Subject: Lockable rail section for our lift carriages

Hello,

We build rail transfer systems and need a short rail section that rides in a lift carriage and locks itself to each landing with electrically driven bolts. Today an operator pins it by hand. We expect to need 40 a year.

A 500 kg trolley stands on it, with V-groove wheels at 406 mm gauge and a 600 mm wheelbase, so the rails must be at least 740 mm long. We make the bridging rails to suit your ends.

Each landing has four pockets, two a side, 900 mm apart along the rails. They are 62 wide, 37 high and 100 deep, and their faces stand 550 mm apart across the section. We can set their height. Each bolt must throw 90 mm and push 600 N. The carriage may stop 10 mm low, or 10 mm off along the rails, with the trolley aboard. The bolts must correct both, within 15 seconds, and hold without power.

Sideways, the section must give 15 mm either way and return towards the middle. The carriage has four stop noses for this, 40 wide and 60 high. They are 540 mm either way from mid-length, with facing pairs 390 mm apart. Our landing rails take up the last few millimetres.

Please keep within 1,300 mm long, 160 mm high and 100 kg. Supply is 24 V DC, 150 W. The halls are unheated and dusty: -20 to 60 °C, IP65 for anything electrical. Expect about 50 lockings a day.

We are aiming at 3,000 euros each. I understand that you cut, fold, weld, machine and print in house, and buy in castings, forgings, mouldings, gears, coatings and catalogue drives.

Regards,
Project engineering, transfer systems

**Design reasoning**

**What the bolts have to do**

The trolley weighs about 5,000 N and I allow 1,000 N for the frame, so with the trolley in the middle each of four bolts carries 1,500 N. At the end of the rails, 110 mm off, it puts 1,800 N on each of the nearer two. Because the carriage may stop low, the bolts must lift as they enter. I taper the underside of the nose by 13 mm over 47 mm, which is 15.5 degrees. At a greased friction of 0.1, a bolt needs 1,500 × tan(15.5° + 5.7°) = 580 N. That agrees with the 600 N asked for.

The pockets fix the bolt at 60 mm wide and 35 mm thick at the blade's root. The nose narrows to 20 × 18 at its tip. In a 62 mm pocket it can therefore enter 21 mm off along the rails, and about 15 mm low.

**One drive for four bolts**

A bolt could have its own rod actuator, in line with it. An actuator of this class needs about 370 mm plus its stroke between pins, so some 460 mm for a 90 mm throw. Two of those and two bolts do not fit across a 500 mm frame, and four drives would take too much of 3,000 euros. I use one catalogue actuator lying along the centre line.

Anchored to the frame, it would need a second rod to reach the far end. Instead it floats between two linkages. Each end takes half of the 170 mm stroke, and both ends get the same force. The price is that nothing ties the two ends' positions together.

At each end, two links work two bell cranks, and each crank pushes a bolt square to the actuator. The pivots stand 120 mm apart. Arms that stop short of the centre line could be only 46 mm long, 60 less the arm end's 14 mm radius. I let them cross, one above the other with 4 mm between, which allows 84 mm. The shorter arm would give only 55 % of the torque at mid-stroke. With 84 mm, 85 mm of movement swings a crank 30.4 degrees either side of its middle.

The drive arm is 92 mm long and gives 92.4 mm of bolt travel. It stands at 97 degrees to the link arm. Those 7 extra degrees shorten its lever as the bolt goes home, when thrust matters most.

At full throw and 2,500 N, each link pushes with 1,250 / cos 10.25° = 1,270 N on a lever of 63.7 mm, which makes 81 N·m. Across 73.1 mm at the drive arm, this gives 1,108 N a bolt before friction, the lowest of the three positions that I work out. At mid-stroke it is 1,150 N and drawn in 1,186 N. With guide friction, I estimate that 600 N on every bolt takes 1,550 to 2,100 N from the actuator, still to be tested.

**Keeping a pair in step**

Two leaning links alone would let the actuator's eye wander sideways. Toothed sectors on the hubs turn both cranks equally and so hold the eye on the centre line.

They work hardest when one bolt jams. I size them for the actuator's own 3,500 N peak, in case the host's current limit fails. The free crank then passes on 1,750 N × 88 mm = 154 N·m, or 2,570 N at the 60 mm pitch radius. On 8 mm teeth of module 3, that is a contact pressure of about 1,100 MPa. S355 would yield under it, so the sectors are 450 HB wear plate. They turn a sixth of a turn in twelve seconds, 50 lockings a day, so laser-cut teeth serve and I save the cost of gear cutting.

The drive pin moves 19 mm across the bolt's line during the throw. It therefore carries a bronze block that slides in a cross groove of the bolt's tail.

**Bolts in a hollow section**

The end beams are 80 × 80 × 5 tube, and the bolts run inside them. A welded tube is no slideway, and paint would not last there. Each bolt runs in an acetal sleeve 188 mm long with 0.6 mm of play. A landing pushes the blade up, so the bolt presses on the roof at the mouth and on the floor further in. Above and below, the sleeve touches the tube only at those two places and takes up the tube's tolerance elsewhere. Its features are repeated on both sides, so one milled part serves all four corners.

The bolts are milled from stainless 304 bar, because their sliding faces cannot be painted. With 1,800 N at 42 mm from the blade's root, bending there stays under 10 MPa.

A screw in each bolt runs in a slot in the beam and stops it outward. Inward, the two tails meet. The actuator's switches trip 3 mm of bolt travel before either stop.

**Frame and rails**

At 40 a year, a casting pattern does not pay against stock sections. The lower frame is 100 × 50 × 4 tube, lying flat to stay low. With half the trolley gathered at mid-span, a side tube sees 2,500 × 900 / 4 = 562 N·m, about 31 MPa. The rails are 50 × 50 × 5 angle, ridge up, on spacers at a pitch of 168 mm. A 1,250 N wheel between spacers bends them to about 23 MPa.

Pivot plates, lugs, crank plates and links are laser-cut S355. The pivot holes are cut small and reamed in line after welding. Each hub has milled seats that set the height and angle of plate and sector for welding.

**Floating sideways**

One lug at each end carries two springs, back to back, each with a pad facing a carriage stop. A spring gives 79,000 × 7⁴ / (8 × 83³ × 3.6) = 11.5 N/mm. Free pads stand 440 mm apart and the stops 390 mm, so each pad is pressed in 25 mm. The section can move 25 mm before a pad comes loose, and four springs centre it at 46 N/mm.

Guide rods would cost parts and could jam in dust. I leave them out, and the end coils snap over beads on rubber seats. A free pad then droops by an estimated 8.5 mm, so the end plate's lower corners are cut back to clear the frame.

**Bought drive and its cable**

The actuator is ordered for 24 V, 6 A, 2,500 N at 14 mm/s, IP65, with end switches inside and a no-back brake that holds 4,500 N. One two-core cable leaves its motor. The host supplies the reversing contactor, a 10 A fuse and a 6.25 A limit. An IP65 terminal box for the cable's end goes loose with each frame, to be fixed on the carriage.

**Putting it together**

Weld, ream and coat the frame. Push in the sleeves, then the greased bolts and their stop screws. Each pair of cranks is meshed on the bench and pushed through the beam's window, with the blocks entering their grooves. The pivot pins drop in from above. The actuator follows on two pins, so it can be changed without opening the frame. Springs and pads go on last. Grease reaches blocks and teeth through the windows.

**Check against the brief**

The model below has neither the closer stops nor the rollers that I call for here, and the interlock lies with the host. All three must be settled before the frame is released.

- Trolley of 500 kg: met for the members worked out above, at 31 MPa or less against a yield of 355 MPa. An end beam's window sees 1,800 × 96 = 173 N·m, or 32 MPa if the uncut outer wall took it alone. Weld fatigue to be tested.
- Gauge 406 mm, rails 820 mm for the 740 asked: met. They end at the beams, whose roof lies only 8.9 mm below the ridge, so the bridging rails must be thin there. The wheels' rims must also stay within those 8.9 mm; the buyer has to give their depth, and taller spacers must lift the rails if it is more.
- Pockets: met, with a blade of 60 × 35 mm that goes at most about 68 + 21 + 3 = 92 mm deep. Throw: 92.4 mm with both ends in step. As the actuator floats, one end can run on to its stop and leave the other about 3 mm short, both going out and coming in. A stiff end may then throw only 86 mm, so the 90 mm is missed there. The stops must become adjustable and be set within 0.5 mm of where the switches trip, which leaves 92.4 − 2 × 0.5 = 91.4 mm. Play can take 0.8 mm of that at the sectors' teeth and 0.2 mm at the block, so 90.4 mm remains; whether the switches repeat closely enough is to be tested. How the stops can be set with the cranks and the actuator in place is still to be worked out, as the tails meet inside the beam, behind the crank arms. The full-width blade reaches 21 mm past the pocket's face, 6 mm with the section 15 mm off centre, and 3 mm less at a lagging end, or about 1 mm less with the closer stops, play included. The blade's underside still slopes a little there, so that offset tilts the section by about 1.4 mm a side; I must ask the buyer whether the bridging rails take that step.
- 600 N a bolt: met at rated thrust by estimate.
- 10 mm errors with the trolley aboard: met in geometry. With the trolley at the rails' end, the nearer bolts need 700 N each. By the estimate above that takes 1,810 to 2,450 N of the rated 2,500 N, and the push along the rails comes on top, so enough thrust is not shown. Both errors together must be worked out before release, and the actuator geared lower if need be: 15 seconds allow 11.4 mm/s. Greased noses are needed: dry, at a friction of 0.28, I estimate 3,150 N from the actuator, above its rating and above the 2,600 N or so that the current limit allows, so dry noses can stall it. The frame's instructions must set a greasing interval, to be tested.
- Time: met, 170 / 14 = 12.1 s of 15.
- Holding without power: met by the brake, as 1,800 N on the blade's slope of 4 in 42 pushes a bolt back with at most 171 N, about 390 N at the actuator against 4,500 N, but only to within about 3 mm, or 1 mm with the closer stops and the same play. As the actuator floats, bolts pushed in at one end drive the other end's out until they meet their stops.
- 15 mm of float: met; the springs allow 25 mm, and at a landing the pockets' faces about 21 mm. Return towards the middle: if the frame slides at a friction of 0.15, it rests about 3 mm off when empty. With the trolley aboard, 900 N of friction beats the springs' 690 N at 15 mm, so the return is missed. The carriage has to bear the frame on rollers, rolling sideways only; whether it has room for them is a question to the buyer. They help only while the frame rests on them: once the bolts have lifted it, 6,000 × 0.1 = 600 N of greased friction can leave it 13 mm off until they are drawn. That stays open: unless the buyer's landing rails can draw it in from there, the springs must be stiffer. The bolts do not lock it sideways.
- Carriage stops: met in geometry. With the section 10 mm off along the rails, the noses would pass proud screw heads by only 1.5 mm, and pads without guides may use that up. The pad screws' heads are therefore sunk 1 mm below the pads' faces, and a nose then has 46 − 30 = 16 mm to the edge of the face. How the pads sit without guides is to be tested.
- Length 1,176 of 1,300 mm and height 139 of 160 mm, without the loose cable: met. Mass about 85 of 100 kg: met by estimate.
- 24 V, 150 W: met, with 144 W at rated thrust. At its peak the actuator would draw 8 A, or 192 W, so the host's limit is set to 150 / 24 = 6.25 A. By estimate that leaves 2,600 N, little above the rated thrust, so a cold start is to be tested.
- IP65: met by the actuator's rating and by that of the terminal box, where its two loose leads end. -20 to 60 °C: to be confirmed for the actuator; the greased slides are to be tested in cold and dust.
- 50 lockings a day: wear to be tested.
- 3,000 euros: not costed, which must be done before release. One actuator, stock sections, laser-cut teeth and a sleeve common to all corners serve it.

The main weak spot is a blocked bolt. The other end still throws, and the actuator then stalls. The frame has no sensors, so the host must sense each bolt both home in its pocket and clear of it, and cut a stalled drive. A blocked end can stay 10 mm low, and a trolley may leave the rails there, so an interlock in the host must hold the trolley until all four bolts are home, keep them home while it crosses, and hold the lift until all four are clear. I make this a condition of use in the frame's instructions. Where its sensors sit is for the buyer to settle.

design.py (build123d, millimetres) builds the pieces and their assembly, and ends with product, the parts list, where each made piece names the folder of its shop programs. Its other words: bodies: what moves as one, the first standing still; joins: how the copies of a body hold; joints: a tree, each at 0 in the pose drawn; stops: copies that meet at the end of a range; loops: pins that close a linkage; couples: gears, screws, belts and cables; springs: their two ends; cables: drawn only; order: each copy with the way it comes from, and how far; show: about six seconds of the product at work; part_of: the larger machine; carries: the load of its use; yearly: how many are made in a year; spec: the ratings, loads, sizes and flows of such a product; drives: what moves each axis; tools: tool points with their payload. Part 1 of 2:

FILE: design.py
"""Bolt-locking rail frame: one floating electric actuator throws four bolts through two pairs of bell cranks."""
import math

from build123d import *


# ---------------------------------------------------------------- welded frame
FRAME_L, FRAME_W = 1000, 500
TUBE_W, TUBE_H, TUBE_WALL = 100, 50, 4  # EN 10219 hollow sections, corner radius twice the wall
TUBE_CAP_T, TUBE_CAP_SET_BACK, VENT_D = 4, 2, 6
BEAM, BEAM_WALL, BEAM_Y = 80, 5, 450
SPACER, SPACER_WALL, SPACER_PITCH, SPACERS = 50, 4, 168, 5
RAIL_LEG, RAIL_T, RAIL_X = 50, 5, 203  # EN 10056 angle, ridge up, for V-groove wheels
PIVOT_X, PIVOT_Y, PIVOT_D = 60, 380, 16
PLATE_THIN, PLATE_THICK = 8, 10
UPPER_HALF, UPPER_END, LOBE_R, HOLLOW_Y, HOLLOW_R = 153, 26, 20, 6, 55
LOWER_END, WELD_RELIEF = 21, 10
WINDOW = [(61, -48, 31), (132, -17, 17)]  # half length, foot and head about the beam's middle
WINDOW_R, WINDOW_DEPTH, STOP_SLOT_W, FLOOR_NOTCH = 6.5, 11, 19, 36  # the sectors swing in the floor's notch
WELD_LEG, WELD_CROWN, FLARE_W = 4, 0.6, 8  # a fillet weld's leg and crown, and the width of a weld that fills a tube's round corner
SIDE_X = (FRAME_W - TUBE_W) / 2
CROSS_L, CROSS_Y = FRAME_W - 2 * TUBE_W, (FRAME_L - TUBE_W) / 2
SIDE_L, RAIL_L = FRAME_L - 2 * TUBE_CAP_T, 2 * BEAM_Y - BEAM
AXIS_Z, BEAM_TOP = TUBE_H + BEAM / 2, TUBE_H + BEAM
RAIL_RIDGE = TUBE_H + SPACER + (RAIL_LEG + RAIL_T) / math.sqrt(2)
RAIL_TOE = (RAIL_LEG - RAIL_T) / math.sqrt(2)  # from the ridge to where a leg stands on the spacers
RAIL_BEAD_L = RAIL_LEG - (RAIL_RIDGE - BEAM_TOP + 2 * BEAM_WALL) * math.sqrt(2)  # up each leg, as far as the beam's side is flat
UPPER_BACK = BEAM_Y - BEAM / 2 - PIVOT_Y + 0.2  # its edge meets the beam's round corner
LOWER_BACK = CROSS_Y - TUBE_W / 2 - PIVOT_Y

# ---------------------------------------------------------------- cranks, links and bolts
STROKE = 170  # the actuator's, of which each end takes half
ARM, ARM_ROOT_W, ARM_END_R, GUSSET_R = 84, 30, 14, 60
DRIVE_ARM, DRIVE_LEAD = 92, 7  # it leads a right angle by so many degrees, for more thrust as the bolt goes home
DRIVE_END, DRIVE_END_W, DRIVE_END_R = 10, 26, 8  # 3 clear of the beam's outer wall at mid-stroke
ARM_GAP = 4  # between the two crossing arms
HUB_D, HUB_END_PLAY = 36, 1
HUB_FLAT, HUB_GROOVE_PLAY, HUB_FIT = 13, 0.4, 0.2  # milled seats set the height and the angle of plate and sector for welding
SECTOR_MODULE, SECTOR_CIRCLE, SECTOR_TEETH, SECTOR_BACKLASH, SECTOR_WRAP, SECTOR_Z = 3, 40, 9, 0.3, 60, 52
LINK_L, LINK_R, LINK_STRAIGHT, LINK_T, PIN_D = 70, 19, 40, 12, 12
BUSH_WALL, PIVOT_BUSH_L, PIN_PLAY, PRESS, LEAD_IN = 1, 17, 0.05, 0.03, 0.5
BUSH_CHAMFER = BUSH_WALL  # of each bush seat on the flange's side: it clears the bush's bend and leads it in
PIN_PROUD = 6
LINK_PIN_HEAD_D, LINK_PIN_HEAD_T, LINK_PIN_PROUD = 18, 1.5, 3
CLIP_T, CLIP_SLOT, CLIP_PLAY = 1, 1.1, 0.5
CLIPS = {16: (15.2, 3.7, 2.2), 12: (11.5, 3.3, 1.8)}  # DIN 471: groove, lug, width
BOLT, BOLT_L, BOLT_CHAMFER, NOSE_L, NOSE_TIP = 60, 248, 10, 47, 20
BLADE_T = (35, 31, 18)  # at its root, where the nose begins, and at the tip
SHANK_L, BLADE_R, TAIL_CHAMFER = 148, 11, 2  # the square part that runs in the guide
OVERRUN = 3  # left to each hard stop when the actuator's end switches trip
BLOCK, BLOCK_CHAMFER, BLOCK_PLAY = 20, 2, 0.2  # the slide block runs in a cross groove of the bolt, square to its travel
RECESS_L, RECESS_FOOT, RECESS_HEAD, GROOVE_HEAD, RECESS_R = 64, -16, 0.5, 17.5, 6.5  # in the right bolt's tail, about its axis
STOP_SCREW_X, STOP_SCREW, STOP_HEAD = 76, 10, 16
GUIDE_L, GUIDE_MOUTH_L, GUIDE_SLOT_W, GUIDE_PLAY, GUIDE_R = 188, 63, 32, 0.6, 11
GUIDE_FIT, GUIDE_CHAMFER, GUIDE_LEAD_IN, SEAM_RELIEF = 1, 5, 1, (12, 1.5)  # the beam's own seam lies on its window side
ROOF_PAD_L, FLOOR_PAD_L, GUIDE_PAD_PLAY = 45, 95, 0.2  # the guide's two bearing faces, at its mouth and at its inner end
LIP_T, LIP_W, LIP_FOOT, LIP_HEAD = 3, 50, -39, -32  # stops the guide on the beam's end
GUIDE_SCREW, GUIDE_SCREW_HOLE, GUIDE_SCREW_X, GUIDE_SCREW_Z, INSERT_D, INSERT_L = 5, 6.5, 13, 25, 6, 5
INSERT_HEAD_D, INSERT_HEAD_T, INSERT_SEAT_D = 8, 1, 8.2  # the head lies flush and bears on the beam's wall round the screw's hole
SWING = math.degrees(math.asin(STROKE / 4 / ARM))  # each crank turns so far to either side of its middle
DRIVE_X, DRIVE_Y = PIVOT_X + DRIVE_ARM * math.sin(math.radians(SWING + DRIVE_LEAD)), PIVOT_Y + DRIVE_ARM * math.cos(math.radians(SWING + DRIVE_LEAD))
BOLT_TRAVEL = DRIVE_X - PIVOT_X + DRIVE_ARM * math.sin(math.radians(SWING - DRIVE_LEAD))
TAIL_X = BOLT_TRAVEL + OVERRUN  # drawn right in, the two tails meet on the centre line
TAIL = DRIVE_X - TAIL_X
SWING_IN, SWING_OUT = [math.degrees(math.asin((x - PIVOT_X) / DRIVE_ARM)) - DRIVE_LEAD for x in (TAIL, DRIVE_X + OVERRUN)]  # at the hard stops
TIP_X = ARM * math.cos(math.radians(SWING)) - PIVOT_X
TIP_Y = PIVOT_Y + ARM * math.sin(math.radians(SWING))
LINK_LEAN = math.degrees(math.asin(TIP_X / LINK_L))
EYE_Y = TIP_Y - LINK_L * math.cos(math.radians(LINK_LEAN))
ARM_OUT = ARM_GAP / 2 + PLATE_THICK
LINK_OUT = ARM_OUT + BUSH_WALL + LINK_T
HUB_Z, HUB_L = TUBE_H + BUSH_WALL, BEAM - PLATE_THIN - 2 * BUSH_WALL - HUB_END_PLAY
HUB_STEP, HUB_GROOVE_W = SECTOR_Z + PLATE_THIN - HUB_Z, PLATE_THICK + HUB_GROOVE_PLAY
HUB_GROOVES = {-1: AXIS_Z + ARM_GAP / 2 - HUB_Z, 1: AXIS_Z - ARM_OUT - HUB_Z}  # left and right
SECTOR_TURN = 90 / SECTOR_CIRCLE  # a quarter of a pitch on each, so that tooth meets gap
PIVOT_GRIP, LINK_GRIP, EYE_GRIP = BEAM + PLATE_THICK, PLATE_THICK + BUSH_WALL + LINK_T, 2 * LINK_OUT
BLOCK_H = LINK_GRIP - PLATE_THICK
GUIDE_W, GUIDE_H = [BEAM - 2 * BEAM_WALL - play for play in (GUIDE_FIT, GUIDE_PAD_PLAY)]
BOLT_Y = BEAM_Y + GUIDE_FIT / 2  # the guide is screwed against the beam's outer wall
STOP_SLOT_HALF = TAIL_X + OVERRUN + STOP_SCREW_X + STOP_HEAD / 2

# ---------------------------------------------------------------- centring springs
SPRING_Y, SPRING_WIRE, SPRING_OD, SPRING_L, SPRING_COILS, SPRING_END, SPRING_CLOCK = 540, 7, 90, 176, 3.6, 0.8, 166
PAD_TRAVEL, SPRING_FREE = 50, 177  # the host presses each pad in by half its travel
LUG_HALF, LUG_ROOT, LUG_KNEE, LUG_FLAT = 44, 32, 15, 15
SEAT_FLANGE_T, SEAT_GRIP_L, SEAT_D, SEAT_L = 2, 14, 70, 23
SEAT_GRIP, SEAT_BEAD, SEAT_BEAD_Z = 0.8, 2, 11.5  # how far the rubber stands into the end coil, and its bead behind that coil
SEAT_CAP_D, SEAT_CAP_T, SEAT_STEM_D, SEAT_STEM_L = 56, 8, 20, 22
SEAT_THREAD, SEAT_THREAD_L, STUD_L, LUG_SCREW, LUG_SCREW_L, LUG_BORE_L = 10, 20, 44, 6, 10, 26
END_PLATE_L, END_PLATE_CORNER = 96, 14
END_PLATE_FOOT = 26  # a free pad droops 8.5 on its spring, and this corner then clears the frame by 5
PAD_H, PAD_T, PAD_CHAMFER, PAD_SCREW, PAD_SCREW_PITCH = 30, 17, 2, 8, 76
PAD_SINK_D, PAD_SINK = 14, 9  # the screws' heads lie 1 below the pad's face, clear of the carriage's stops
SEAT_GRIP_D, SEAT_BEAD_D = [SPRING_OD - 2 * SPRING_WIRE + 2 * more for more in (SEAT_GRIP, SEAT_BEAD)]
END_PLATE_X = PLATE_THICK / 2 + 2 * SEAT_FLANGE_T + SPRING_L

# ---------------------------------------------------------------- actuator, a catalogue unit: Z runs forward from the rear pin, Y is up
EYE_T, EYE_END, EYE_BORE, EYE_NECK, REAR_EYE_D = 23.6, 13.5, 12.1, 20, 32
COVER_BACK, COVER_SHOULDER, NOTCH_FLOOR, SEAM, MOTOR_FACE, TUBE_FACE = 30, 38, 48, 62, 81, 92
CASE_HALF, CASE_RIDGE, CASE_SHOULDER, CASE_KNEE, CASE_KEEL, KEEL_HALF, CASE_STEP = 41, 34, 24, -81, -87, 10, -28.5
CASE_BEVEL, NOTCH_W, SEAM_W, SEAM_DEPTH = 4.5, 9.5, 1, 0.6
CASE_SCREWS = [(s * 22, y) for s in (-1, 1) for y in (22, -79)]
COVER_TUBE_L, COVER_HALF, COVER_FOOT, COVER_FLAT, COVER_FOOT_R, LOBE_D, GROOVE_DEPTH = 391, 22, -28, 10.5, 8.5, 10, 3
TUBE_PORTS = [(s * 15.5, y) for s in (-1, 1) for y in (15.5, -21.5)]
CAP_L, CAP_HALF, CAP_FOOT, CAP_CORNERS, CAP_BEVEL = 31, 23.5, -29, (9, 7), 1
ROD_D, WIPER_D, WIPER_LIP = 28, 35, 3
ROD_L, ROD_PLAY = 365, 0.1
MOTOR_Y, HOUSING_L, HOUSING_CORNERS, MOTOR_CAP_L, MOTOR_CAP_BEVEL = -58, 125, [(10, 29), (30, 24), (35, 15)], 37, 2
GLAND_D, GLAND_L, GLAND_HEX, CABLE_D = 19, 25, 20, 9
CAP_START, MOTOR_END = TUBE_FACE + COVER_TUBE_L, MOTOR_FACE + HOUSING_L + MOTOR_CAP_L

TAP_DRILL = {6: 5, 8: 6.8, 10: 8.5}
CLEARANCE = {6: 6.6, 8: 9, 10: 11}


def polar(radius, angle, about=(0, 0)):
    return (about[0] + radius * math.cos(math.radians(angle)), about[1] + radius * math.sin(math.radians(angle)))


def bearing_of(a, b):
    return math.degrees(math.atan2(b[1] - a[1], b[0] - a[0]))


UP = (Align.CENTER, Align.CENTER, Align.MIN)
DOWN = (Align.CENTER, Align.CENTER, Align.MAX)


# ================================================================ shared features
def blind_thread(size, depth):
    """A tapped hole with its deeper core hole, down from the current locations."""
    Cylinder(size / 2, depth, align=DOWN, mode=Mode.SUBTRACT)
    Cylinder(TAP_DRILL[size] / 2, depth + 2 * (size - TAP_DRILL[size]), align=DOWN, mode=Mode.SUBTRACT)


def blind_hole(diameter, depth):
    Cylinder(diameter / 2, depth, align=DOWN, mode=Mode.SUBTRACT)


def countersink(size):
    """For the head of an ISO 10642 screw."""
    return round(2.24 * size + 0.2, 1)


def from_below(z, points):
    """Locations on a face that looks down."""
    return Locations(*[Location((x, y, z), (180, 0, 0)) for x, y in points])


def from_above(z, points):
    return Locations(*[(x, y, z) for x, y in points])


def half_section(points):
    """The section of a round piece, from (diameter, z) points."""
    with BuildSketch(Plane.XZ) as section:
        with BuildLine():
            Polyline([(d / 2, z) for d, z in points], close=True)
        make_face()
    return section.sketch


def mirrored(points):
    """A symmetric outline from its right half, which runs upward."""
    return [*points, *[(-x, y) for x, y in reversed(points) if x]]


def hollow_section(width, height, wall):
    with BuildSketch() as section:
        RectangleRounded(width, height, 2 * wall)
        RectangleRounded(width - 2 * wall, height - 2 * wall, wall, mode=Mode.SUBTRACT)
    return section.sketch


def toothed(module, teeth, backlash):
    """A spur gear's outline, 20 degrees, with a tooth on +X."""
    pitch, pressure = module * teeth / 2, math.radians(20)
    base, tip, root = pitch * math.cos(pressure), pitch + module, pitch - 1.25 * module
    start = max(base, root + 0.1 * module)

    def half_angle(radius):
        slope = math.acos(base / radius)
        return math.degrees((math.pi * module / 2 - backlash) / (2 * pitch) + math.tan(pressure) - pressure - math.tan(slope) + slope)

    step = 360 / teeth
    flank = [(r, half_angle(r)) for r in (start, (start + tip) / 2, tip)]
    foot = flank[0][1]
    tooth = [Edge.make_line(polar(tip, -flank[2][1]), polar(tip, flank[2][1])), Edge.make_line(polar(root, foot), polar(root, step - foot))]
    for side in (-1, 1):
        tooth += [Edge.make_line(polar(root, side * foot), polar(start, side * flank[0][1])), Edge.make_three_point_arc(*[polar(r, side * a) for r, a in flank])]
    return Face(Wire([edge.rotate(Axis.Z, k * step) for k in range(teeth) for edge in tooth]))


# ================================================================ welded frame
def make_side_tube():
    with BuildPart() as tube:
        extrude(hollow_section(TUBE_W, TUBE_H, TUBE_WALL), amount=SIDE_L / 2, both=True)
    return tube.part


def make_tube_cap():
    with BuildPart() as cap:
        with BuildSketch():
            RectangleRounded(TUBE_W - 2 * TUBE_CAP_SET_BACK, TUBE_H - 2 * TUBE_CAP_SET_BACK, 2 * TUBE_WALL - TUBE_CAP_SET_BACK)
            Circle(VENT_D / 2, mode=Mode.SUBTRACT)  # vent for welding
        extrude(amount=TUBE_CAP_T)
    return cap.part


def make_cross_tube():
    with BuildPart() as tube:
        extrude(Plane.YZ * hollow_section(TUBE_W, TUBE_H, TUBE_WALL), amount=CROSS_L / 2, both=True)
        with from_below(-TUBE_H / 2, [(0, 0)]):
            blind_hole(VENT_D, 2 * TUBE_WALL)  # vent for welding
    return tube.part


def beam_window():
    with BuildSketch() as window:
        for half, foot, head in WINDOW:
            with Locations((0, (foot + head) / 2)):
                RectangleRounded(2 * half, head - foot, WINDOW_R)
        SlotOverall(2 * STOP_SLOT_HALF, STOP_SLOT_W)
    return window.sketch


def floor_notch():
    with BuildSketch() as notch:
        with Locations((0, FLOOR_NOTCH - BEAM / 2)):
            RectangleRounded(2 * WINDOW[0][0], FLOOR_NOTCH + 2 * WINDOW_R, WINDOW_R, align=(Align.CENTER, Align.MAX))
    return notch.sketch


GUIDE_SCREWS = [(s * (FRAME_W / 2 - GUIDE_SCREW_X), t * GUIDE_SCREW_Z) for s in (-1, 1) for t in (-1, 1)]


def make_end_beam():
    with BuildPart() as beam:
        extrude(Plane.YZ * hollow_section(BEAM, BEAM, BEAM_WALL), amount=FRAME_W / 2, both=True)
        extrude(Plane.XZ.offset(BEAM / 2) * beam_window(), amount=-WINDOW_DEPTH, mode=Mode.SUBTRACT)
        extrude(Plane.XY.offset(-BEAM / 2) * floor_notch(), amount=BEAM_WALL + 1, mode=Mode.SUBTRACT)
        with Locations(*[Location((x, BEAM / 2, z), (-90, 0, 0)) for x, z in GUIDE_SCREWS]):
            blind_hole(GUIDE_SCREW_HOLE, 2 * BEAM_WALL)
    return beam.part


def make_rail_spacer():
    with BuildPart() as spacer:
        extrude(hollow_section(SPACER, SPACER, SPACER_WALL), amount=TUBE_W / 2, both=True)
    return spacer.part


def make_rail():
    with BuildPart() as rail:
        with BuildSketch():
            Polygon((0, 0), (RAIL_LEG, 0), (RAIL_LEG, RAIL_T), (RAIL_T, RAIL_T), (RAIL_T, RAIL_LEG), (0, RAIL_LEG), align=None)
        extrude(amount=RAIL_L / 2, both=True)
    return rail.part


def lobed_edge(half, end_y):
    """The inner edge of a pivot plate, from its right end over both lobes to its left end."""
    lobe = (PIVOT_X, 0)
    reach = math.dist(lobe, (half, end_y))
    leave = polar(LOBE_R, bearing_of(lobe, (half, end_y)) - math.degrees(math.acos(LOBE_R / reach)), lobe)
    hollow = (0, HOLLOW_Y - HOLLOW_R)
    gap = math.dist(lobe, hollow)
    toward = bearing_of(lobe, hollow) + math.degrees(math.acos(min((LOBE_R + HOLLOW_R) / gap, 1)))
    enter, foot = polar(LOBE_R, toward, lobe), polar(HOLLOW_R, toward + 180, hollow)
    with BuildLine() as edge:
        Line((half, end_y), leave)
        RadiusArc(leave, enter, LOBE_R)
        Line(enter, foot)
        RadiusArc(foot, (0, HOLLOW_Y), -HOLLOW_R)
        mirror(about=Plane.YZ)
    return edge.line


def make_upper_pivot_plate():
    end = UPPER_BACK - UPPER_END
    with BuildPart() as plate:
        with BuildSketch() as outline:
            with BuildLine():
                add(lobed_edge(UPPER_HALF, end))
                Polyline((UPPER_HALF, end), (UPPER_HALF, UPPER_BACK), (-UPPER_HALF, UPPER_BACK), (-UPPER_HALF, end))
            make_face()
            fillet([v for v in outline.vertices() if abs(v.X) > UPPER_HALF - 1 and v.Y < end + 1], 4)
            with GridLocations(2 * PIVOT_X, 0, 2, 1):
                Circle(PIVOT_D / 2, mode=Mode.SUBTRACT)
        extrude(amount=PLATE_THIN, dir=(0, 0, 1))
    return plate.part


def make_lower_pivot_plate():
    half, end = CROSS_L / 2, LOWER_BACK - LOWER_END
    with BuildPart() as plate:
        with BuildSketch() as outline:
            with BuildLine():
                add(lobed_edge(half, end))
                Polyline((half, end), (half, LOWER_BACK), (-half, LOWER_BACK), (-half, end))
            make_face()
            chamfer(outline.vertices().group_by(Axis.Y)[-1], WELD_RELIEF)
            with GridLocations(2 * PIVOT_X, 0, 2, 1):
                Circle(PIVOT_D / 2, mode=Mode.SUBTRACT)
        extrude(amount=PLATE_THICK, dir=(0, 0, 1))
    return plate.part


def make_spring_lug():
    root = BEAM_Y + BEAM / 2 - SPRING_Y
    with BuildPart() as lug:
        with BuildSketch():
            with BuildLine():
                Polyline((LUG_FLAT, LUG_HALF), (root + LUG_KNEE, LUG_HALF), (root, LUG_ROOT), (root, -LUG_ROOT), (root + LUG_KNEE, -LUG_ROOT), (-LUG_FLAT, -LUG_HALF), (LUG_FLAT, -LUG_HALF))
                ThreePointArc((LUG_FLAT, -LUG_HALF), (SPRING_OD / 2, 0), (LUG_FLAT, LUG_HALF))
            make_face()
            Circle(SEAT_THREAD / 2, mode=Mode.SUBTRACT)
        extrude(amount=PLATE_THICK, dir=(0, 0, 1))
        with Locations(Location((0, LUG_HALF, PLATE_THICK / 2), (-90, 0, 0))):
            blind_hole(CLEARANCE[LUG_SCREW], LUG_BORE_L)
            blind_hole(LUG_SCREW, LUG_HALF)  # a set screw locks the stud
    return lug.part


def weld_bead(root, start, end, length, corner=None):
    """A crowned bead from toe to toe, counter-clockwise about its root; corner is the centre and radius of the tube's corner that it lies in."""
    crown = polar(WELD_CROWN, bearing_of(start, end) - 90, ((start[0] + end[0]) / 2, (start[1] + end[1]) / 2))
    with BuildPart() as bead:
        with BuildSketch():
            with BuildLine():
                Polyline(end, root, start)
                ThreePointArc(start, crown, end)
            make_face()
            if corner:
                with Locations(corner[0]):
                    Circle(corner[1], mode=Mode.SUBTRACT)
        extrude(amount=length / 2, both=True)
    return bead.part


def make_plate_weld():
    """Seen along the beam, from the centre of its round corner."""
    radius, edge = 2 * BEAM_WALL, PIVOT_Y + UPPER_BACK - BEAM_Y + BEAM / 2 - 2 * BEAM_WALL
    return weld_bead((edge, 0), (edge + FLARE_W, radius - 0.3), (edge, radius - 1), 2 * UPPER_HALF, ((0, 0), radius))


def make_spacer_weld():
    radius = 2 * SPACER_WALL
    return weld_bead((1, -radius), (1 + FLARE_W, -radius), (radius - 1, -3), TUBE_W - 4 * TUBE_WALL, ((0, 0), radius))


def make_rail_foot_weld():
    return weld_bead((0, 0), (2 * WELD_LEG, 0), polar(RAIL_T, 45), SPACER - 4 * SPACER_WALL)


def make_rail_end_weld():
    return weld_bead((0, 0), (RAIL_T, 0), (0, RAIL_T), RAIL_BEAD_L)


def make_lug_weld():
    return weld_bead((0, 0), (WELD_LEG, 0), (0, WELD_LEG), BEAM - 4 * BEAM_WALL)


# ================================================================ bolts, cranks and links
def bolt_plan():
    edge = [(0, BOLT / 2 - TAIL_CHAMFER), (TAIL_CHAMFER, BOLT / 2), (BOLT_L - NOSE_L, BOLT / 2), (BOLT_L, NOSE_TIP / 2)]
    with BuildSketch() as plan:
        Polygon(*[(x, -y) for x, y in edge], *reversed(edge), align=None)
    return plan.sketch


BLADE_TOP = BOLT / 2
BLADE_ROOT = [(SHANK_L, BLADE_TOP - BLADE_T[0] - BLADE_R), (SHANK_L + BLADE_R, BLADE_TOP - BLADE_T[0])]
BLADE_UNDERSIDE = [(BOLT_L - NOSE_L, BLADE_TOP - BLADE_T[1]), (BOLT_L, BLADE_TOP - BLADE_T[2])]
BOLT_TAIL = [(TAIL_CHAMFER, BOLT / 2), (0, BOLT / 2 - TAIL_CHAMFER), (0, TAIL_CHAMFER - BOLT / 2), (TAIL_CHAMFER, -BOLT / 2)]


def bolt_side():
    with BuildSketch() as side:
        with BuildLine():
            Polyline(BLADE_ROOT[1], *BLADE_UNDERSIDE, (BOLT_L, BLADE_TOP), *BOLT_TAIL, (SHANK_L, -BOLT / 2), BLADE_ROOT[0])
            RadiusArc(*BLADE_ROOT, BLADE_R)
        make_face()
    return side.sketch


def tail_recess(side):
    """Room for the crank's drive arm, and the cross groove for its block: above the arm in the right bolt, below it in the left."""
    with BuildSketch() as recess:
        with Locations(((RECESS_L - 2 * RECESS_R) / 2, side * (RECESS_HEAD + RECESS_FOOT) / 2)):
            RectangleRounded(RECESS_L + 2 * RECESS_R, RECESS_HEAD - RECESS_FOOT, RECESS_R)
        with Locations((TAIL, side * (GROOVE_HEAD + RECESS_FOOT) / 2)):
            RectangleRounded(BLOCK + BLOCK_PLAY, GROOVE_HEAD - RECESS_FOOT, RECESS_R)
    return recess.sketch


def locking_bolt(side):
    with BuildPart() as bolt:
        Box(BOLT_L, BOLT, BOLT, align=(Align.MIN, Align.CENTER, Align.CENTER))
        chamfer(bolt.edges().filter_by(Axis.X), BOLT_CHAMFER)
        extrude(bolt_plan(), amount=BOLT, both=True, mode=Mode.INTERSECT)
        extrude(Plane.XZ * bolt_side(), amount=BOLT, both=True, mode=Mode.INTERSECT)
        extrude(Plane.XZ * tail_recess(side), amount=BOLT, both=True, mode=Mode.SUBTRACT)
        with Locations(Location((STOP_SCREW_X, -side * BOLT / 2, 0), (90 * side, 0, 0))):
            blind_thread(STOP_SCREW, 2 * STOP_SCREW)
    return bolt.part


def make_right_bolt():
    return locking_bolt(1)


def make_left_bolt():
    return locking_bolt(-1)


def guide_bore():
    with BuildSketch(Plane.YZ) as bore:
        RectangleRounded(BOLT + GUIDE_PLAY, BOLT + GUIDE_PLAY, GUIDE_R)
    return bore.sketch


def guide_slot():
    with BuildSketch(Plane.XZ) as slot:
        with Locations((-GUIDE_MOUTH_L, 0)):
            RectangleRounded(GUIDE_L - GUIDE_MOUTH_L + 2 * WINDOW_R, GUIDE_SLOT_W, WINDOW_R, align=(Align.MAX, Align.CENTER))
    return slot.sketch


def make_bolt_guide():
    """A sleeve from the beam's mouth, at x = 0, to the cranks; slots in both sides pass the drive arm and the stop screw.
    It bears on the beam's roof at the mouth and on its floor further in, as a loaded bolt presses it, and is relieved opposite each, so it takes up the tube's tolerance."""
    top, ramp, step = GUIDE_H / 2, -ROOF_PAD_L, FLOOR_PAD_L - GUIDE_L
    with BuildPart() as guide:
        Box(GUIDE_L, GUIDE_W, GUIDE_H, align=(Align.MAX, Align.CENTER, Align.CENTER))
        chamfer(guide.edges().filter_by(Axis.X), GUIDE_CHAMFER)
        with BuildSketch(Plane.XZ):
            Polygon((-GUIDE_L, top - GUIDE_FIT), (ramp - GUIDE_FIT, top - GUIDE_FIT), (ramp, top), (-GUIDE_L, top), align=None)
            Polygon((step, -top), (0, -top), (0, GUIDE_FIT - top), (step, GUIDE_FIT - top), align=None)
        extrude(amount=GUIDE_W, both=True, mode=Mode.SUBTRACT)
        extrude(guide_bore(), amount=-GUIDE_L, mode=Mode.SUBTRACT)
        ends = guide.faces().sort_by(Axis.X)
        chamfer(ends[0].outer_wire().edges() + ends[-1].inner_wires()[0].edges(), GUIDE_LEAD_IN)
        extrude(guide_slot(), amount=GUIDE_W, both=True, mode=Mode.SUBTRACT)
        with Locations(*[(0, s * GUIDE_W / 2, 0) for s in (-1, 1)]):
            Box(2 * GUIDE_L, 2 * SEAM_RELIEF[1], SEAM_RELIEF[0], mode=Mode.SUBTRACT)
        with Locations((0, 0, LIP_FOOT)):
            Box(LIP_T, LIP_W, LIP_HEAD - LIP_FOOT, align=(Align.MIN, Align.CENTER, Align.MIN))
        with Locations(*[Location((-GUIDE_SCREW_X, 0, s * GUIDE_SCREW_Z), (90, 0, 0)) for s in (-1, 1)]):
            Hole(INSERT_D / 2)  # through both sides, so that one guide serves left and right
        with Locations(*[Location((-GUIDE_SCREW_X, side * GUIDE_W / 2, s * GUIDE_SCREW_Z), (-90 * side, 0, 0)) for side in (-1, 1) for s in (-1, 1)]):
            blind_hole(INSERT_SEAT_D, INSERT_HEAD_T)
    return guide.part


def block_outline():
    with BuildSketch() as outline:
        Rectangle(BLOCK, BLOCK)
        chamfer(outline.vertices(), BLOCK_CHAMFER)
    return outline.sketch


def make_slide_block():
    with BuildPart() as block:
        extrude(block_outline(), amount=BLOCK_H)
        Hole(PIN_D / 2)
        chamfer(block.edges().filter_by(GeomType.CIRCLE), LEAD_IN)
    return block.part


def sleeve(outside, bore, length, mouth, edge=0.5):
    """A plain ring with broken edges and chamfered mouths, as (diameter, z) points."""
    return [(bore + 2 * mouth, 0), (outside - 2 * edge, 0), (outside, edge), (outside, length - edge), (outside - 2 * edge, length), (bore + 2 * mouth, length), (bore, length - mouth), (bore, mouth)]


CRANK_HUB = sleeve(HUB_D, PIVOT_D + 2 * BUSH_WALL, HUB_L, BUSH_CHAMFER)


def crank_hub(side):
    """The groove takes the crank plate, whose link arm runs along +X; the step at the foot takes the sector."""
    outward = (Align.MIN, Align.CENTER, Align.MIN)
    with BuildPart() as hub:
        revolve(half_section(CRANK_HUB), Axis.Z)
        with Locations((HUB_FLAT, 0, HUB_GROOVES[side])):
            Box(HUB_D, HUB_D, HUB_GROOVE_W, align=outward, mode=Mode.SUBTRACT)
        with PolarLocations(HUB_FLAT, 1, SECTOR_TURN):
            Box(HUB_D, HUB_D, HUB_STEP, align=outward, mode=Mode.SUBTRACT)
    return hub.part


def make_left_crank_hub():
    return crank_hub(-1)


def make_right_crank_hub():
    return crank_hub(1)


def hub_notch():
    """Open to the back: the piece slides onto its hub until the flats meet."""
    radius = (HUB_D + HUB_FIT) / 2
    with BuildSketch() as notch:
        with Locations((-HUB_D / 2, 0)):
            SlotCenterToCenter(HUB_D, 2 * radius)
        with Locations((HUB_FLAT, 0)):
            Rectangle(HUB_D, 2 * HUB_D, align=(Align.MIN, Align.CENTER), mode=Mode.SUBTRACT)
    return notch.sketch


DRIVE_ANGLE = 90 + DRIVE_LEAD
DRIVE_HOLE = polar(DRIVE_ARM, DRIVE_ANGLE)


def make_crank_plate():
    root = ARM_ROOT_W / 2
    crotch = polar(root / math.sin(math.radians(DRIVE_ANGLE / 2)), DRIVE_ANGLE / 2)
    end = [polar(DRIVE_END_W / 2, DRIVE_ANGLE + s * 90, polar(DRIVE_ARM + DRIVE_END, DRIVE_ANGLE)) for s in (-1, 1)]
    with BuildPart() as crank:
        with BuildSketch() as outline:
            Polygon((0, -root), (ARM, -ARM_END_R), (ARM, ARM_END_R), crotch, *end, polar(root, DRIVE_ANGLE + 90), align=None)
            fillet(outline.vertices().sort_by_distance(crotch)[0], GUSSET_R)
            fillet(outline.vertices().sort_by(Axis.Y)[-2:], DRIVE_END_R)
            with Locations((ARM, 0)):
                Circle(ARM_END_R)
            with Locations((ARM, 0), DRIVE_HOLE):
                Circle(PIN_D / 2, mode=Mode.SUBTRACT)
            add(hub_notch(), mode=Mode.SUBTRACT)
        extrude(amount=PLATE_THICK)
        rims = crank.edges().filter_by(lambda edge: edge.is_closed)
        chamfer([rims.sort_by_distance(at)[0] for at in ((ARM, 0, 0), (*DRIVE_HOLE, PLATE_THICK))], LEAD_IN)  # the two pins go in from opposite faces
    return crank.part


def sector_blank():
    half, reach = SECTOR_TEETH * 180 / SECTOR_CIRCLE, SECTOR_MODULE * (SECTOR_CIRCLE / 2 + 1)
    with BuildSketch() as blank:
        with BuildLine():
            Polyline(polar(reach, half), polar(HUB_D / 2 + 2, SECTOR_WRAP), (0, 0), polar(HUB_D / 2 + 2, -SECTOR_WRAP), polar(reach, -half))
            ThreePointArc(polar(reach, -half), (reach, 0), polar(reach, half))
        make_face()
        add(hub_notch(), mode=Mode.SUBTRACT)
    return blank.sketch


def make_gear_sector():
    with BuildPart() as sector:
        extrude(sector_blank(), amount=PLATE_THIN, dir=(0, 0, 1))
        extrude(toothed(SECTOR_MODULE, SECTOR_CIRCLE, SECTOR_BACKLASH), amount=PLATE_THIN, both=True, mode=Mode.INTERSECT)
    return sector.part


def make_link():
    """One lies above the actuator's eye and one below; their long bushes carry the couple that this makes."""
    with BuildPart() as link:
        with BuildSketch():
            with BuildLine():
                Polyline((0, -LINK_R), (LINK_STRAIGHT, -LINK_R), polar(ARM_END_R, -80, (LINK_L, 0)))
                ThreePointArc(polar(ARM_END_R, -80, (LINK_L, 0)), (LINK_L + ARM_END_R, 0), polar(ARM_END_R, 80, (LINK_L, 0)))
                Polyline(polar(ARM_END_R, 80, (LINK_L, 0)), (LINK_STRAIGHT, LINK_R), (0, LINK_R))
                ThreePointArc((0, LINK_R), (-LINK_R, 0), (0, -LINK_R))
            make_face()
            with Locations((0, 0), (LINK_L, 0)):
                Circle(PIN_D / 2 + BUSH_WALL, mode=Mode.SUBTRACT)
        extrude(amount=LINK_T, dir=(0, 0, 1))
        chamfer(link.edges().filter_by(lambda edge: edge.is_closed).group_by(Axis.Z)[0], BUSH_CHAMFER)
    return link.part


def clip_end(size, grip, proud):
    """A pin's end beyond what it holds, with the groove for its circlip."""
    d, groove, at = size - PIN_PLAY, CLIPS[size][0], grip + CLIP_PLAY
    return [(d, at), (groove, at), (groove, at + CLIP_SLOT), (d, at + CLIP_SLOT), (d, grip + proud - LEAD_IN), (d - 2 * LEAD_IN, grip + proud), (0, grip + proud)]


def clipped_pin(size, grip):
    end = clip_end(size, grip / 2, PIN_PROUD)
    return [*[(d, -z) for d, z in reversed(end)], *end]


PIVOT_PIN, ACTUATOR_PIN = clipped_pin(PIVOT_D, PIVOT_GRIP), clipped_pin(PIN_D, EYE_GRIP)
LINK_PIN = [(0, -LINK_PIN_HEAD_T), (LINK_PIN_HEAD_D - 1, -LINK_PIN_HEAD_T), (LINK_PIN_HEAD_D, 0.5 - LINK_PIN_HEAD_T), (LINK_PIN_HEAD_D, 0), (PIN_D + PRESS, 0), (PIN_D + PRESS, PLATE_THICK - 1), (PIN_D - PIN_PLAY, PLATE_THICK), *clip_end(PIN_D, LINK_GRIP, LINK_PIN_PROUD)]


def make_pivot_pin():
    with BuildPart() as pin:
        revolve(half_section(PIVOT_PIN), Axis.Z)
    return pin.part


def make_actuator_pin():
    with BuildPart() as pin:
        revolve(half_section(ACTUATOR_PIN), Axis.Z)
    return pin.part


def make_link_pin():
    """Each crank has two: one for its link, one for its slide block."""
    with BuildPart() as pin:
        revolve(half_section(LINK_PIN), Axis.Z)
    return pin.part


# ================================================================ centring springs
def make_centring_spring():
    radius, flat, steps = (SPRING_OD - SPRING_WIRE) / 2, SPRING_WIRE / 2, 104
    rise = SPRING_L - SPRING_WIRE - 2 * flat
    turns = [k * (SPRING_COILS + 2 * SPRING_END) / steps for k in range(steps + 1)]
    heights = [flat * (min(t, SPRING_END) + max(t - SPRING_END - SPRING_COILS, 0)) / SPRING_END + rise * min(max(t - SPRING_END, 0) / SPRING_COILS, 1) for t in turns]
    with BuildPart() as spring:
        with BuildLine() as coil:
            Spline([(*polar(radius, 360 * (t - SPRING_END)), SPRING_WIRE / 2 + h) for t, h in zip(turns, heights)])
        with BuildSketch(Plane(coil.line @ 0, z_dir=coil.line % 0)):
            Circle(SPRING_WIRE / 2)
        sweep(path=coil.line)
    return spring.part


SEAT_BORE = SEAT_STEM_D + 0.2
SPRING_SEAT = [(SEAT_BORE, 0), (SPRING_OD, 0), (SPRING_OD, SEAT_FLANGE_T), (SEAT_GRIP_D, SEAT_FLANGE_T), (SEAT_GRIP_D, SEAT_BEAD_Z - 1.5), (SEAT_BEAD_D, SEAT_BEAD_Z), (SEAT_D + 1, SEAT_GRIP_L), (SEAT_D, SEAT_L - 1), (SEAT_D - 2, SEAT_L), (SEAT_BORE + 1, SEAT_L)]
SEAT_CAP = [(0, -SEAT_STEM_L), (SEAT_STEM_D - 2, -SEAT_STEM_L), (SEAT_STEM_D, 1 - SEAT_STEM_L), (SEAT_STEM_D, 0), (SEAT_CAP_D, 0), (SEAT_CAP_D, SEAT_CAP_T - 2), (SEAT_CAP_D - 4, SEAT_CAP_T), (0, SEAT_CAP_T)]


def make_spring_seat():
    """Rubber: the spring's end coil snaps over the bead, and the cap squeezes the seat until its stem meets steel."""
    with BuildPart() as seat:
        revolve(half_section(SPRING_SEAT), Axis.Z)
    return seat.part


def make_seat_cap():
    with BuildPart() as cap:
        revolve(half_section(SEAT_CAP), Axis.Z)
        with from_below(-SEAT_STEM_L, [(0, 0)]):
            blind_thread(SEAT_THREAD, SEAT_THREAD_L)
    return cap.part


PAD_SCREWS = [(s * PAD_SCREW_PITCH / 2, 0) for s in (-1, 1)]


def make_end_plate():
    with BuildPart() as plate:
        with BuildSketch() as outline:
            Rectangle(END_PLATE_L, 2 * LUG_HALF)
            lower, upper = outline.vertices().group_by(Axis.Y)
            chamfer(upper, END_PLATE_CORNER)
            chamfer(lower, END_PLATE_FOOT)
        extrude(amount=PLATE_THICK)
        with from_above(PLATE_THICK, [(0, 0)]):
            CounterSinkHole(CLEARANCE[SEAT_THREAD] / 2, countersink(SEAT_THREAD) / 2, counter_sink_angle=90)  # ISO 10642
        with Locations(*PAD_SCREWS):
            Hole(PAD_SCREW / 2)
    return plate.part


def make_pad_packer():
    with BuildPart() as packer:
        with BuildSketch():
            RectangleRounded(END_PLATE_L, PAD_H, 1)
            with Locations(*PAD_SCREWS):
                Circle(CLEARANCE[PAD_SCREW] / 2, mode=Mode.SUBTRACT)
        extrude(amount=PLATE_THIN)
    return packer.part


def make_pad():
    with BuildPart() as pad:
        Box(END_PLATE_L, PAD_H, PAD_T, align=UP)
        chamfer(pad.edges().group_by(Axis.Z)[-1], PAD_CHAMFER)
        with Locations(*PAD_SCREWS):
            Hole(CLEARANCE[PAD_SCREW] / 2)
        with from_above(PAD_T, PAD_SCREWS):
            blind_hole(PAD_SINK_D, PAD_SINK)
    return pad.part


# ================================================================ actuator: bought whole, so only its outside is drawn
CASE_OUTLINE = mirrored([(KEEL_HALF, CASE_KEEL), (CASE_HALF, CASE_KNEE), (CASE_HALF, CASE_SHOULDER), (0, CASE_RIDGE)])
HOUSING_OUTLINE = mirrored([*[(x, -y) for x, y in HOUSING_CORNERS], *reversed(HOUSING_CORNERS)])
CAP_OUTLINE = mirrored([(CAP_HALF - CAP_CORNERS[1], CAP_FOOT), (CAP_HALF, CAP_FOOT + CAP_CORNERS[1]), (CAP_HALF, CAP_HALF - CAP_CORNERS[0]), (CAP_HALF - CAP_CORNERS[0], CAP_HALF)])


def seam_line(outline):
    """The groove where two shells meet."""
    with BuildSketch() as seam:
        Polygon(*outline, align=None)
        offset(amount=-SEAM_DEPTH, kind=Kind.INTERSECTION, mode=Mode.SUBTRACT)
    return seam.sketch


def eye_tongue():
    with BuildPart() as tongue:
        with BuildSketch(Plane.XZ):
            with Locations((0, EYE_NECK)):
                SlotCenterToCenter(2 * EYE_NECK, 2 * EYE_END, rotation=90)
            Circle(EYE_BORE / 2, mode=Mode.SUBTRACT)
        extrude(amount=EYE_T / 2, both=True)
        Cylinder(ROD_D / 2, 2 * EYE_NECK, mode=Mode.INTERSECT)
    return tongue.part


def make_actuator_gear_case():
    with BuildPart() as case:
        with BuildSketch(Plane.XY.offset(COVER_BACK)):
            Polygon(*CASE_OUTLINE, align=None)
        extrude(amount=TUBE_FACE - COVER_BACK)
        front = case.faces().sort_by(Axis.Z)[-1]
        chamfer(front.edges(), CASE_BEVEL, CASE_BEVEL * math.sqrt(3), reference=front)
        with Locations((0, CASE_STEP, MOTOR_FACE)):
            Box(3 * CASE_HALF, -CASE_KEEL, TUBE_FACE, align=(Align.CENTER, Align.MAX, Align.MIN), mode=Mode.SUBTRACT)
        with BuildSketch(Plane.XZ):
            Polygon((REAR_EYE_D / 2 + 1, COVER_BACK), (CASE_HALF, COVER_BACK), (CASE_HALF, COVER_SHOULDER), align=None)
            mirror(about=Plane.YZ)
        extrude(amount=-CASE_KEEL, both=True, mode=Mode.SUBTRACT)
        with BuildSketch(Plane.XY.offset(NOTCH_FLOOR)):
            with Locations(*[(x, y + math.copysign(NOTCH_W, y)) for x, y in CASE_SCREWS]):
                SlotCenterToCenter(2 * NOTCH_W, NOTCH_W, rotation=90)
        extrude(amount=COVER_BACK - NOTCH_FLOOR, mode=Mode.SUBTRACT)
        extrude(Plane.XY.offset(SEAM) * seam_line(CASE_OUTLINE), amount=SEAM_W / 2, both=True, mode=Mode.SUBTRACT)
        revolve(half_section([(0, EYE_NECK), (ROD_D + 1, EYE_NECK), (REAR_EYE_D, EYE_NECK + 2), (REAR_EYE_D, COVER_BACK), (0, COVER_BACK)]), Axis.Z)
        add(eye_tongue())
    return case.part


def make_actuator_tube():
    x, y = TUBE_PORTS[2]
    with BuildPart() as tube:
        with BuildSketch() as section:
            with Locations((0, (COVER_FLAT + COVER_FOOT) / 2)):
                Rectangle(2 * COVER_HALF, COVER_FLAT - COVER_FOOT)
            fillet(section.vertices().group_by(Axis.Y)[0], COVER_FOOT_R)
            Rectangle(2 * COVER_FLAT, 2 * COVER_HALF)
            Rectangle(2 * x, 2 * (COVER_HALF - GROOVE_DEPTH))
            Rectangle(2 * (COVER_HALF - GROOVE_DEPTH), 2 * y)
            with Locations((-x, y), (x, y)):
                Circle(LOBE_D / 2)
            Circle((ROD_D + ROD_PLAY) / 2, mode=Mode.SUBTRACT)
        extrude(amount=COVER_TUBE_L)
    return tube.part


def make_actuator_cap():
    with BuildPart() as cap:
        with BuildSketch():
            Polygon(*CAP_OUTLINE, align=None)
        extrude(amount=CAP_L)
        chamfer(cap.edges().group_by(Axis.Z)[-1], CAP_BEVEL)
        Hole((ROD_D + ROD_PLAY) / 2)
    return cap.part


def make_actuator_wiper():
    with BuildPart() as wiper:
        revolve(half_section([(ROD_D, 0), (WIPER_D, 0), (ROD_D + 2, WIPER_LIP), (ROD_D, WIPER_LIP)]), Axis.Z)
    return wiper.part


def make_actuator_motor():
    length = HOUSING_L + MOTOR_CAP_L
    with BuildPart() as motor:
        with BuildSketch():
            Polygon(*HOUSING_OUTLINE, align=None)
        extrude(amount=length)
        chamfer(motor.edges().group_by(Axis.Z)[-1], MOTOR_CAP_BEVEL)
        extrude(Plane.XY.offset(HOUSING_L) * seam_line(HOUSING_OUTLINE), amount=SEAM_W / 2, both=True, mode=Mode.SUBTRACT)
        with BuildSketch(Plane.XY.offset(length)):
            RegularPolygon(GLAND_HEX / 2, 6, major_radius=False)
        extrude(amount=GLAND_L / 2)
        revolve(half_section([(0, length), (GLAND_D, length), (GLAND_D, length + GLAND_L - 5), (GLAND_D - 4, length + GLAND_L), (0, length + GLAND_L)]), Axis.Z)
        with from_above(length + GLAND_L, [(0, 0)]):
            blind_hole(CABLE_D, GLAND_L)
    return motor.part


def make_actuator_rod():
    with BuildPart() as rod:
        Cylinder(ROD_D / 2, ROD_L, align=DOWN)
    return rod.part


def make_actuator_rod_eye():
    return eye_tongue()


# ================================================================ bought parts
def socket(across, depth, top):
    with BuildSketch(Plane.XY.offset(top)) as hexagon:
        RegularPolygon(across / 2, 6, major_radius=False)
    extrude(hexagon.sketch, amount=-depth, mode=Mode.SUBTRACT)


def make_cap_screw(size, length):
    """With no length, only its head."""
    head, key = {5: (8.5, 4), 8: (13, 6), 10: (16, 8)}[size]
    shank = [(0, -length), (0.8 * size, -length), (size, 0.1 * size - length), (size, 0)] if length else [(0, 0)]
    with BuildPart() as screw:
        revolve(half_section([*shank, (head, 0), (head, 0.9 * size), (head - 0.2 * size, size), (0, size)]), Axis.Z)
        socket(key, 0.55 * size, size)
    return screw.part


def make_button_screw(size, length):
    """With no length, only its head."""
    head, height, key = {4: (7.6, 2.2, 2.5), 5: (9.5, 2.75, 3)}[size]
    shank = [(0, -length), (size, -length), (size, 0)] if length else [(0, 0)]
    with BuildPart() as screw:
        revolve(half_section([*shank, (head, 0), (head, 0.2 * height), (0.85 * head, 0.6 * height), (0.5 * head, height), (0, height)]), Axis.Z)
        socket(key, 0.6 * height, height)
    return screw.part


def make_countersunk_screw(size, length):
    with BuildPart() as screw:
        revolve(half_section([(0, -length), (size, -length), (size, -0.62 * size), (2.24 * size, 0), (0, 0)]), Axis.Z)
        socket(0.6 * size, 0.4 * size, 0)
    return screw.part


def make_set_screw(size, length):
    with BuildPart() as screw:
        revolve(half_section([(0, -length), (size - 1.2, -length), (size, 0.6 - length), (size, 0), (0, 0)]), Axis.Z)
        socket(size / 2, 0.39 * size, 0)
    return screw.part


def make_guide_insert():
    with BuildPart() as insert:
        Cylinder(INSERT_D / 2, INSERT_L, align=DOWN)
        Cylinder(INSERT_HEAD_D / 2, INSERT_HEAD_T, align=DOWN)
        Hole(GUIDE_SCREW / 2)
    return insert.part


def make_stud():
    with BuildPart() as stud:
        Cylinder(SEAT_THREAD / 2, STUD_L, align=DOWN)
    return stud.part


def make_flanged_bush(bore, outside, length, flange, thick):
    with BuildPart() as bush:
        revolve(half_section([(bore, thick - length), (outside - 0.5, thick - length), (outside, thick - length + 0.5), (outside, 0), (flange, 0), (flange, thick), (bore, thick)]), Axis.Z)
    return bush.part


def make_circlip(size):
    groove, lug, width = CLIPS[size]
    inner, gap, wide = groove / 2, 3.3, 3.4
    across = (gap + wide) / 2
    with BuildPart() as ring:
        with BuildSketch():
            with Locations((0, 0.2 * width)):
                Circle(inner + 0.8 * width)
            with Locations((-across, -0.6 * inner), (across, -0.6 * inner)):
                Rectangle(wide, inner + lug, align=(Align.CENTER, Align.MAX))
            Circle(inner + lug, mode=Mode.INTERSECT)
            Circle(inner, mode=Mode.SUBTRACT)
            Rectangle(gap, inner + 2 * lug, align=(Align.CENTER, Align.MAX), mode=Mode.SUBTRACT)
            with Locations(*[(s * across, -math.sqrt((inner + lug - 1.7) ** 2 - across**2)) for s in (-1, 1)]):
                Circle(0.85, mode=Mode.SUBTRACT)
        extrude(amount=CLIP_T)
    return ring.part


# ================================================================ places
ENDS = [Location(), Rot(0, 0, 180)]  # the near end is the far end turned half round
SIDES = (-1, 1)
OVER = Rot(180, 0, 0)
ACTUATOR = Pos(0, EYE_Y, AXIS_Z) * Rot(90, 0, 0)
CRANKS = [(end, side) for end in ENDS for side in SIDES]  # the left crank of each pair carries the upper arm
SPACER_FEET = [Pos(s * SIDE_X, (k - SPACERS // 2) * SPACER_PITCH, TUBE_H) for s in SIDES for k in range(SPACERS)]
SPRING_AXES = [end * Pos(0, SPRING_Y, AXIS_Z) * Rot(0, 0, 90 - 90 * side) * Location(Plane.YZ) for end, side in CRANKS]


def on_actuator(z, at=(0, 0)):
    return ACTUATOR * Pos(*at, z)


def hub_place(end, side):
    return end * Pos(side * PIVOT_X, PIVOT_Y, HUB_Z) * Rot(0, 0, 90 + side * (90 - SWING))


def level(side, out):
    """The plane of a crank's arm or link: above the actuator's axis for the left crank, turned over and below it for the right one."""
    return Pos(0, 0, AXIS_Z) * Rot(0, 90 + 90 * side, 0) * Pos(0, 0, out)


def link_place(end, side):
    return end * level(side, ARM_OUT + BUSH_WALL) * Pos(0, EYE_Y) * Rot(0, 0, 90 - LINK_LEAN)


def link_pin_place(end, side):
    return end * level(side, ARM_GAP / 2) * Pos(TIP_X, TIP_Y)


def drive_pin_place(end, side):
    """The pin stands inward from its arm, so that the block lies near the bolt's axis."""
    return end * level(side, ARM_OUT) * Pos(-DRIVE_X, DRIVE_Y) * OVER

if __name__ == "__main__":
    pivot_middle = BEAM_TOP - PIVOT_GRIP / 2
    side_tube, tube_cap, cross_tube, end_beam, spacer, rail = make_side_tube(), make_tube_cap(), make_cross_tube(), make_end_beam(), make_rail_spacer(), make_rail()
    upper_plate, lower_plate, lug = make_upper_pivot_plate(), make_lower_pivot_plate(), make_spring_lug()
    plate_weld, spacer_weld, rail_foot_weld, rail_end_weld, lug_weld = make_plate_weld(), make_spacer_weld(), make_rail_foot_weld(), make_rail_end_weld(), make_lug_weld()
    right_bolt, left_bolt, guide, insert, block = make_right_bolt(), make_left_bolt(), make_bolt_guide(), make_guide_insert(), make_slide_block()
    left_hub, right_hub, crank_plate, sector, link = make_left_crank_hub(), make_right_crank_hub(), make_crank_plate(), make_gear_sector(), make_link()
    pivot_pin, link_pin, actuator_pin, large_clip, small_clip = make_pivot_pin(), make_link_pin(), make_actuator_pin(), make_circlip(PIVOT_D), make_circlip(PIN_D)
    pivot_bush = make_flanged_bush(PIVOT_D, PIVOT_D + 2 * BUSH_WALL, PIVOT_BUSH_L, 24, BUSH_WALL)
    link_bush = make_flanged_bush(PIN_D, PIN_D + 2 * BUSH_WALL, LINK_T, 20, BUSH_WALL)
    spring, seat, seat_cap, end_plate, packer, pad = make_centring_spring(), make_spring_seat(), make_seat_cap(), make_end_plate(), make_pad_packer(), make_pad()
    guide_screw, stop_screw, lug_screw = make_button_screw(GUIDE_SCREW, 10), make_cap_screw(STOP_SCREW, 16), make_set_screw(LUG_SCREW, LUG_SCREW_L)
    stud, seat_screw, pad_screw = make_stud(), make_countersunk_screw(SEAT_THREAD, 25), make_cap_screw(PAD_SCREW, 25)
    case_head, cap_head = make_cap_screw(5, 0), make_button_screw(4, 0)
    seats = [axis * place for axis in SPRING_AXES for place in (Pos(0, 0, PLATE_THICK / 2), Pos(0, 0, END_PLATE_X) * OVER)]
    crank_pins = [place(end, s) for end, s in CRANKS for place in (link_pin_place, drive_pin_place)]
    guide_screws = [end * Pos(x, BEAM_Y + BEAM / 2, AXIS_Z + z) * Rot(-90, 0, 0) for end in ENDS for x, z in GUIDE_SCREWS]
    assembly = Compound(children=[
        *[Pos(s * SIDE_X, 0, TUBE_H / 2) * Rot(90, 0, 0) * side_tube for s in SIDES],  # Side tube
        *[end * Pos(s * SIDE_X, SIDE_L / 2, TUBE_H / 2) * Rot(-90, 0, 0) * tube_cap for end, s in CRANKS],  # Tube cap
        *[end * Pos(0, CROSS_Y, TUBE_H / 2) * cross_tube for end in ENDS],  # Cross tube
        *[end * Pos(0, BEAM_Y, AXIS_Z) * end_beam for end in ENDS],  # End beam
        *[foot * Pos(0, 0, SPACER / 2) * Rot(0, 90, 0) * spacer for foot in SPACER_FEET],  # Rail spacer
        *[Pos(s * RAIL_X, 0, RAIL_RIDGE) * Rot(90, 0, 0) * Rot(0, 0, -135) * rail for s in SIDES],  # Rail
        *[end * Pos(0, PIVOT_Y, BEAM_TOP - PLATE_THIN) * upper_plate for end in ENDS],  # Upper pivot plate
        *[end * Pos(0, PIVOT_Y, TUBE_H - PLATE_THICK) * lower_plate for end in ENDS],  # Lower pivot plate
        *[axis * Pos(0, 0, -PLATE_THICK / 2) * lug for axis in SPRING_AXES[1::2]],  # Spring lug
        *[foot * way * Pos(0, SPACER / 2 - 2 * SPACER_WALL, 2 * SPACER_WALL) * Location(Plane.YZ) * spacer_weld for foot in SPACER_FEET for way in ENDS],  # Spacer weld
        *[Pos(math.copysign(RAIL_X, foot.position.X), foot.position.Y, TUBE_H + SPACER) * way * Pos(RAIL_TOE, 0) * Location(Plane.XZ) * rail_foot_weld for foot in SPACER_FEET for way in ENDS],  # Rail foot weld
        *[end * Pos(s * RAIL_X, RAIL_L / 2, RAIL_RIDGE) * Rot(0, 135 * leg, 0) * Pos(0, 0, RAIL_LEG - RAIL_BEAD_L / 2) * Rot(0, 0, 225 - 45 * leg) * rail_end_weld for end, s in CRANKS for leg in SIDES],  # Rail end weld
        *[end * Pos(0, BEAM_Y - BEAM / 2 + 2 * BEAM_WALL, BEAM_TOP - 2 * BEAM_WALL) * Location(Plane.YZ) * plate_weld for end in ENDS],  # Plate weld
        *[end * Pos(s * PLATE_THICK / 2, BEAM_Y + BEAM / 2, AXIS_Z) * Rot(0, 0, 45 - 45 * s) * lug_weld for end, s in CRANKS],  # Lug weld
        *[end * Pos(s * FRAME_W / 2, BOLT_Y, AXIS_Z) * Rot(0, 0, 90 - 90 * s) * guide for end, s in CRANKS],  # Bolt guide
        *[place * Pos(0, 0, -BEAM_WALL) * insert for place in guide_screws],  # Guide insert
        *[place * guide_screw for place in guide_screws],  # Guide screw
        *[end * Pos(-TAIL_X, BOLT_Y, AXIS_Z) * Rot(0, 0, 180) * left_bolt for end in ENDS],  # Left bolt
        *[end * Pos(TAIL_X, BOLT_Y, AXIS_Z) * right_bolt for end in ENDS],  # Right bolt
        *[end * Pos(s * (TAIL_X + STOP_SCREW_X), BOLT_Y - BOLT / 2, AXIS_Z) * Rot(90, 0, 0) * stop_screw for end, s in CRANKS],  # Stop screw
        *[hub_place(end, -1) * left_hub for end in ENDS],  # Left crank hub
        *[hub_place(end, 1) * right_hub for end in ENDS],  # Right crank hub
        *[end * level(s, ARM_GAP / 2) * Pos(-PIVOT_X, PIVOT_Y) * Rot(0, 0, SWING) * crank_plate for end, s in CRANKS],  # Crank plate
        *[hub_place(end, s) * Pos(0, 0, SECTOR_Z - HUB_Z) * Rot(0, 0, SECTOR_TURN) * sector for end, s in CRANKS],  # Gear sector
        *[hub_place(end, s) * way * pivot_bush for end, s in CRANKS for way in (OVER, Pos(0, 0, HUB_L))],  # Pivot bush
        *[end * Pos(s * PIVOT_X, PIVOT_Y, pivot_middle) * pivot_pin for end, s in CRANKS],  # Pivot pin
        *[end * Pos(s * PIVOT_X, PIVOT_Y, pivot_middle) * way * Pos(0, 0, PIVOT_GRIP / 2 + CLIP_PLAY) * large_clip for end, s in CRANKS for way in (Location(), OVER)],  # Pivot circlip
        *[link_place(end, s) * link for end, s in CRANKS],  # Link
        *[link_place(end, s) * Pos(x, 0) * OVER * link_bush for end, s in CRANKS for x in (0, LINK_L)],  # Link bush
        *[place * link_pin for place in crank_pins],  # Link pin
        *[place * Pos(0, 0, LINK_GRIP + CLIP_PLAY) * small_clip for place in crank_pins],  # Link circlip
        *[drive_pin_place(end, s) * Pos(0, 0, PLATE_THICK) * block for end, s in CRANKS],  # Slide block
        *[end * Pos(0, EYE_Y, AXIS_Z) * actuator_pin for end in ENDS],  # Actuator pin
        *[end * Pos(0, EYE_Y, AXIS_Z) * way * Pos(0, 0, LINK_OUT + CLIP_PLAY) * small_clip for end in ENDS for way in (Rot(0, 0, 210), OVER)],  # Eye circlip
        *[axis * Pos(0, 0, STUD_L / 2) * stud for axis in SPRING_AXES[1::2]],  # Seat stud
        *[end * Pos(0, SPRING_Y, AXIS_Z + SEAT_THREAD / 2 + LUG_SCREW_L) * lug_screw for end in ENDS],  # Lug screw
        *[place * seat for place in seats],  # Spring seat
        *[place * Pos(0, 0, SEAT_STEM_L) * seat_cap for place in seats],  # Seat cap
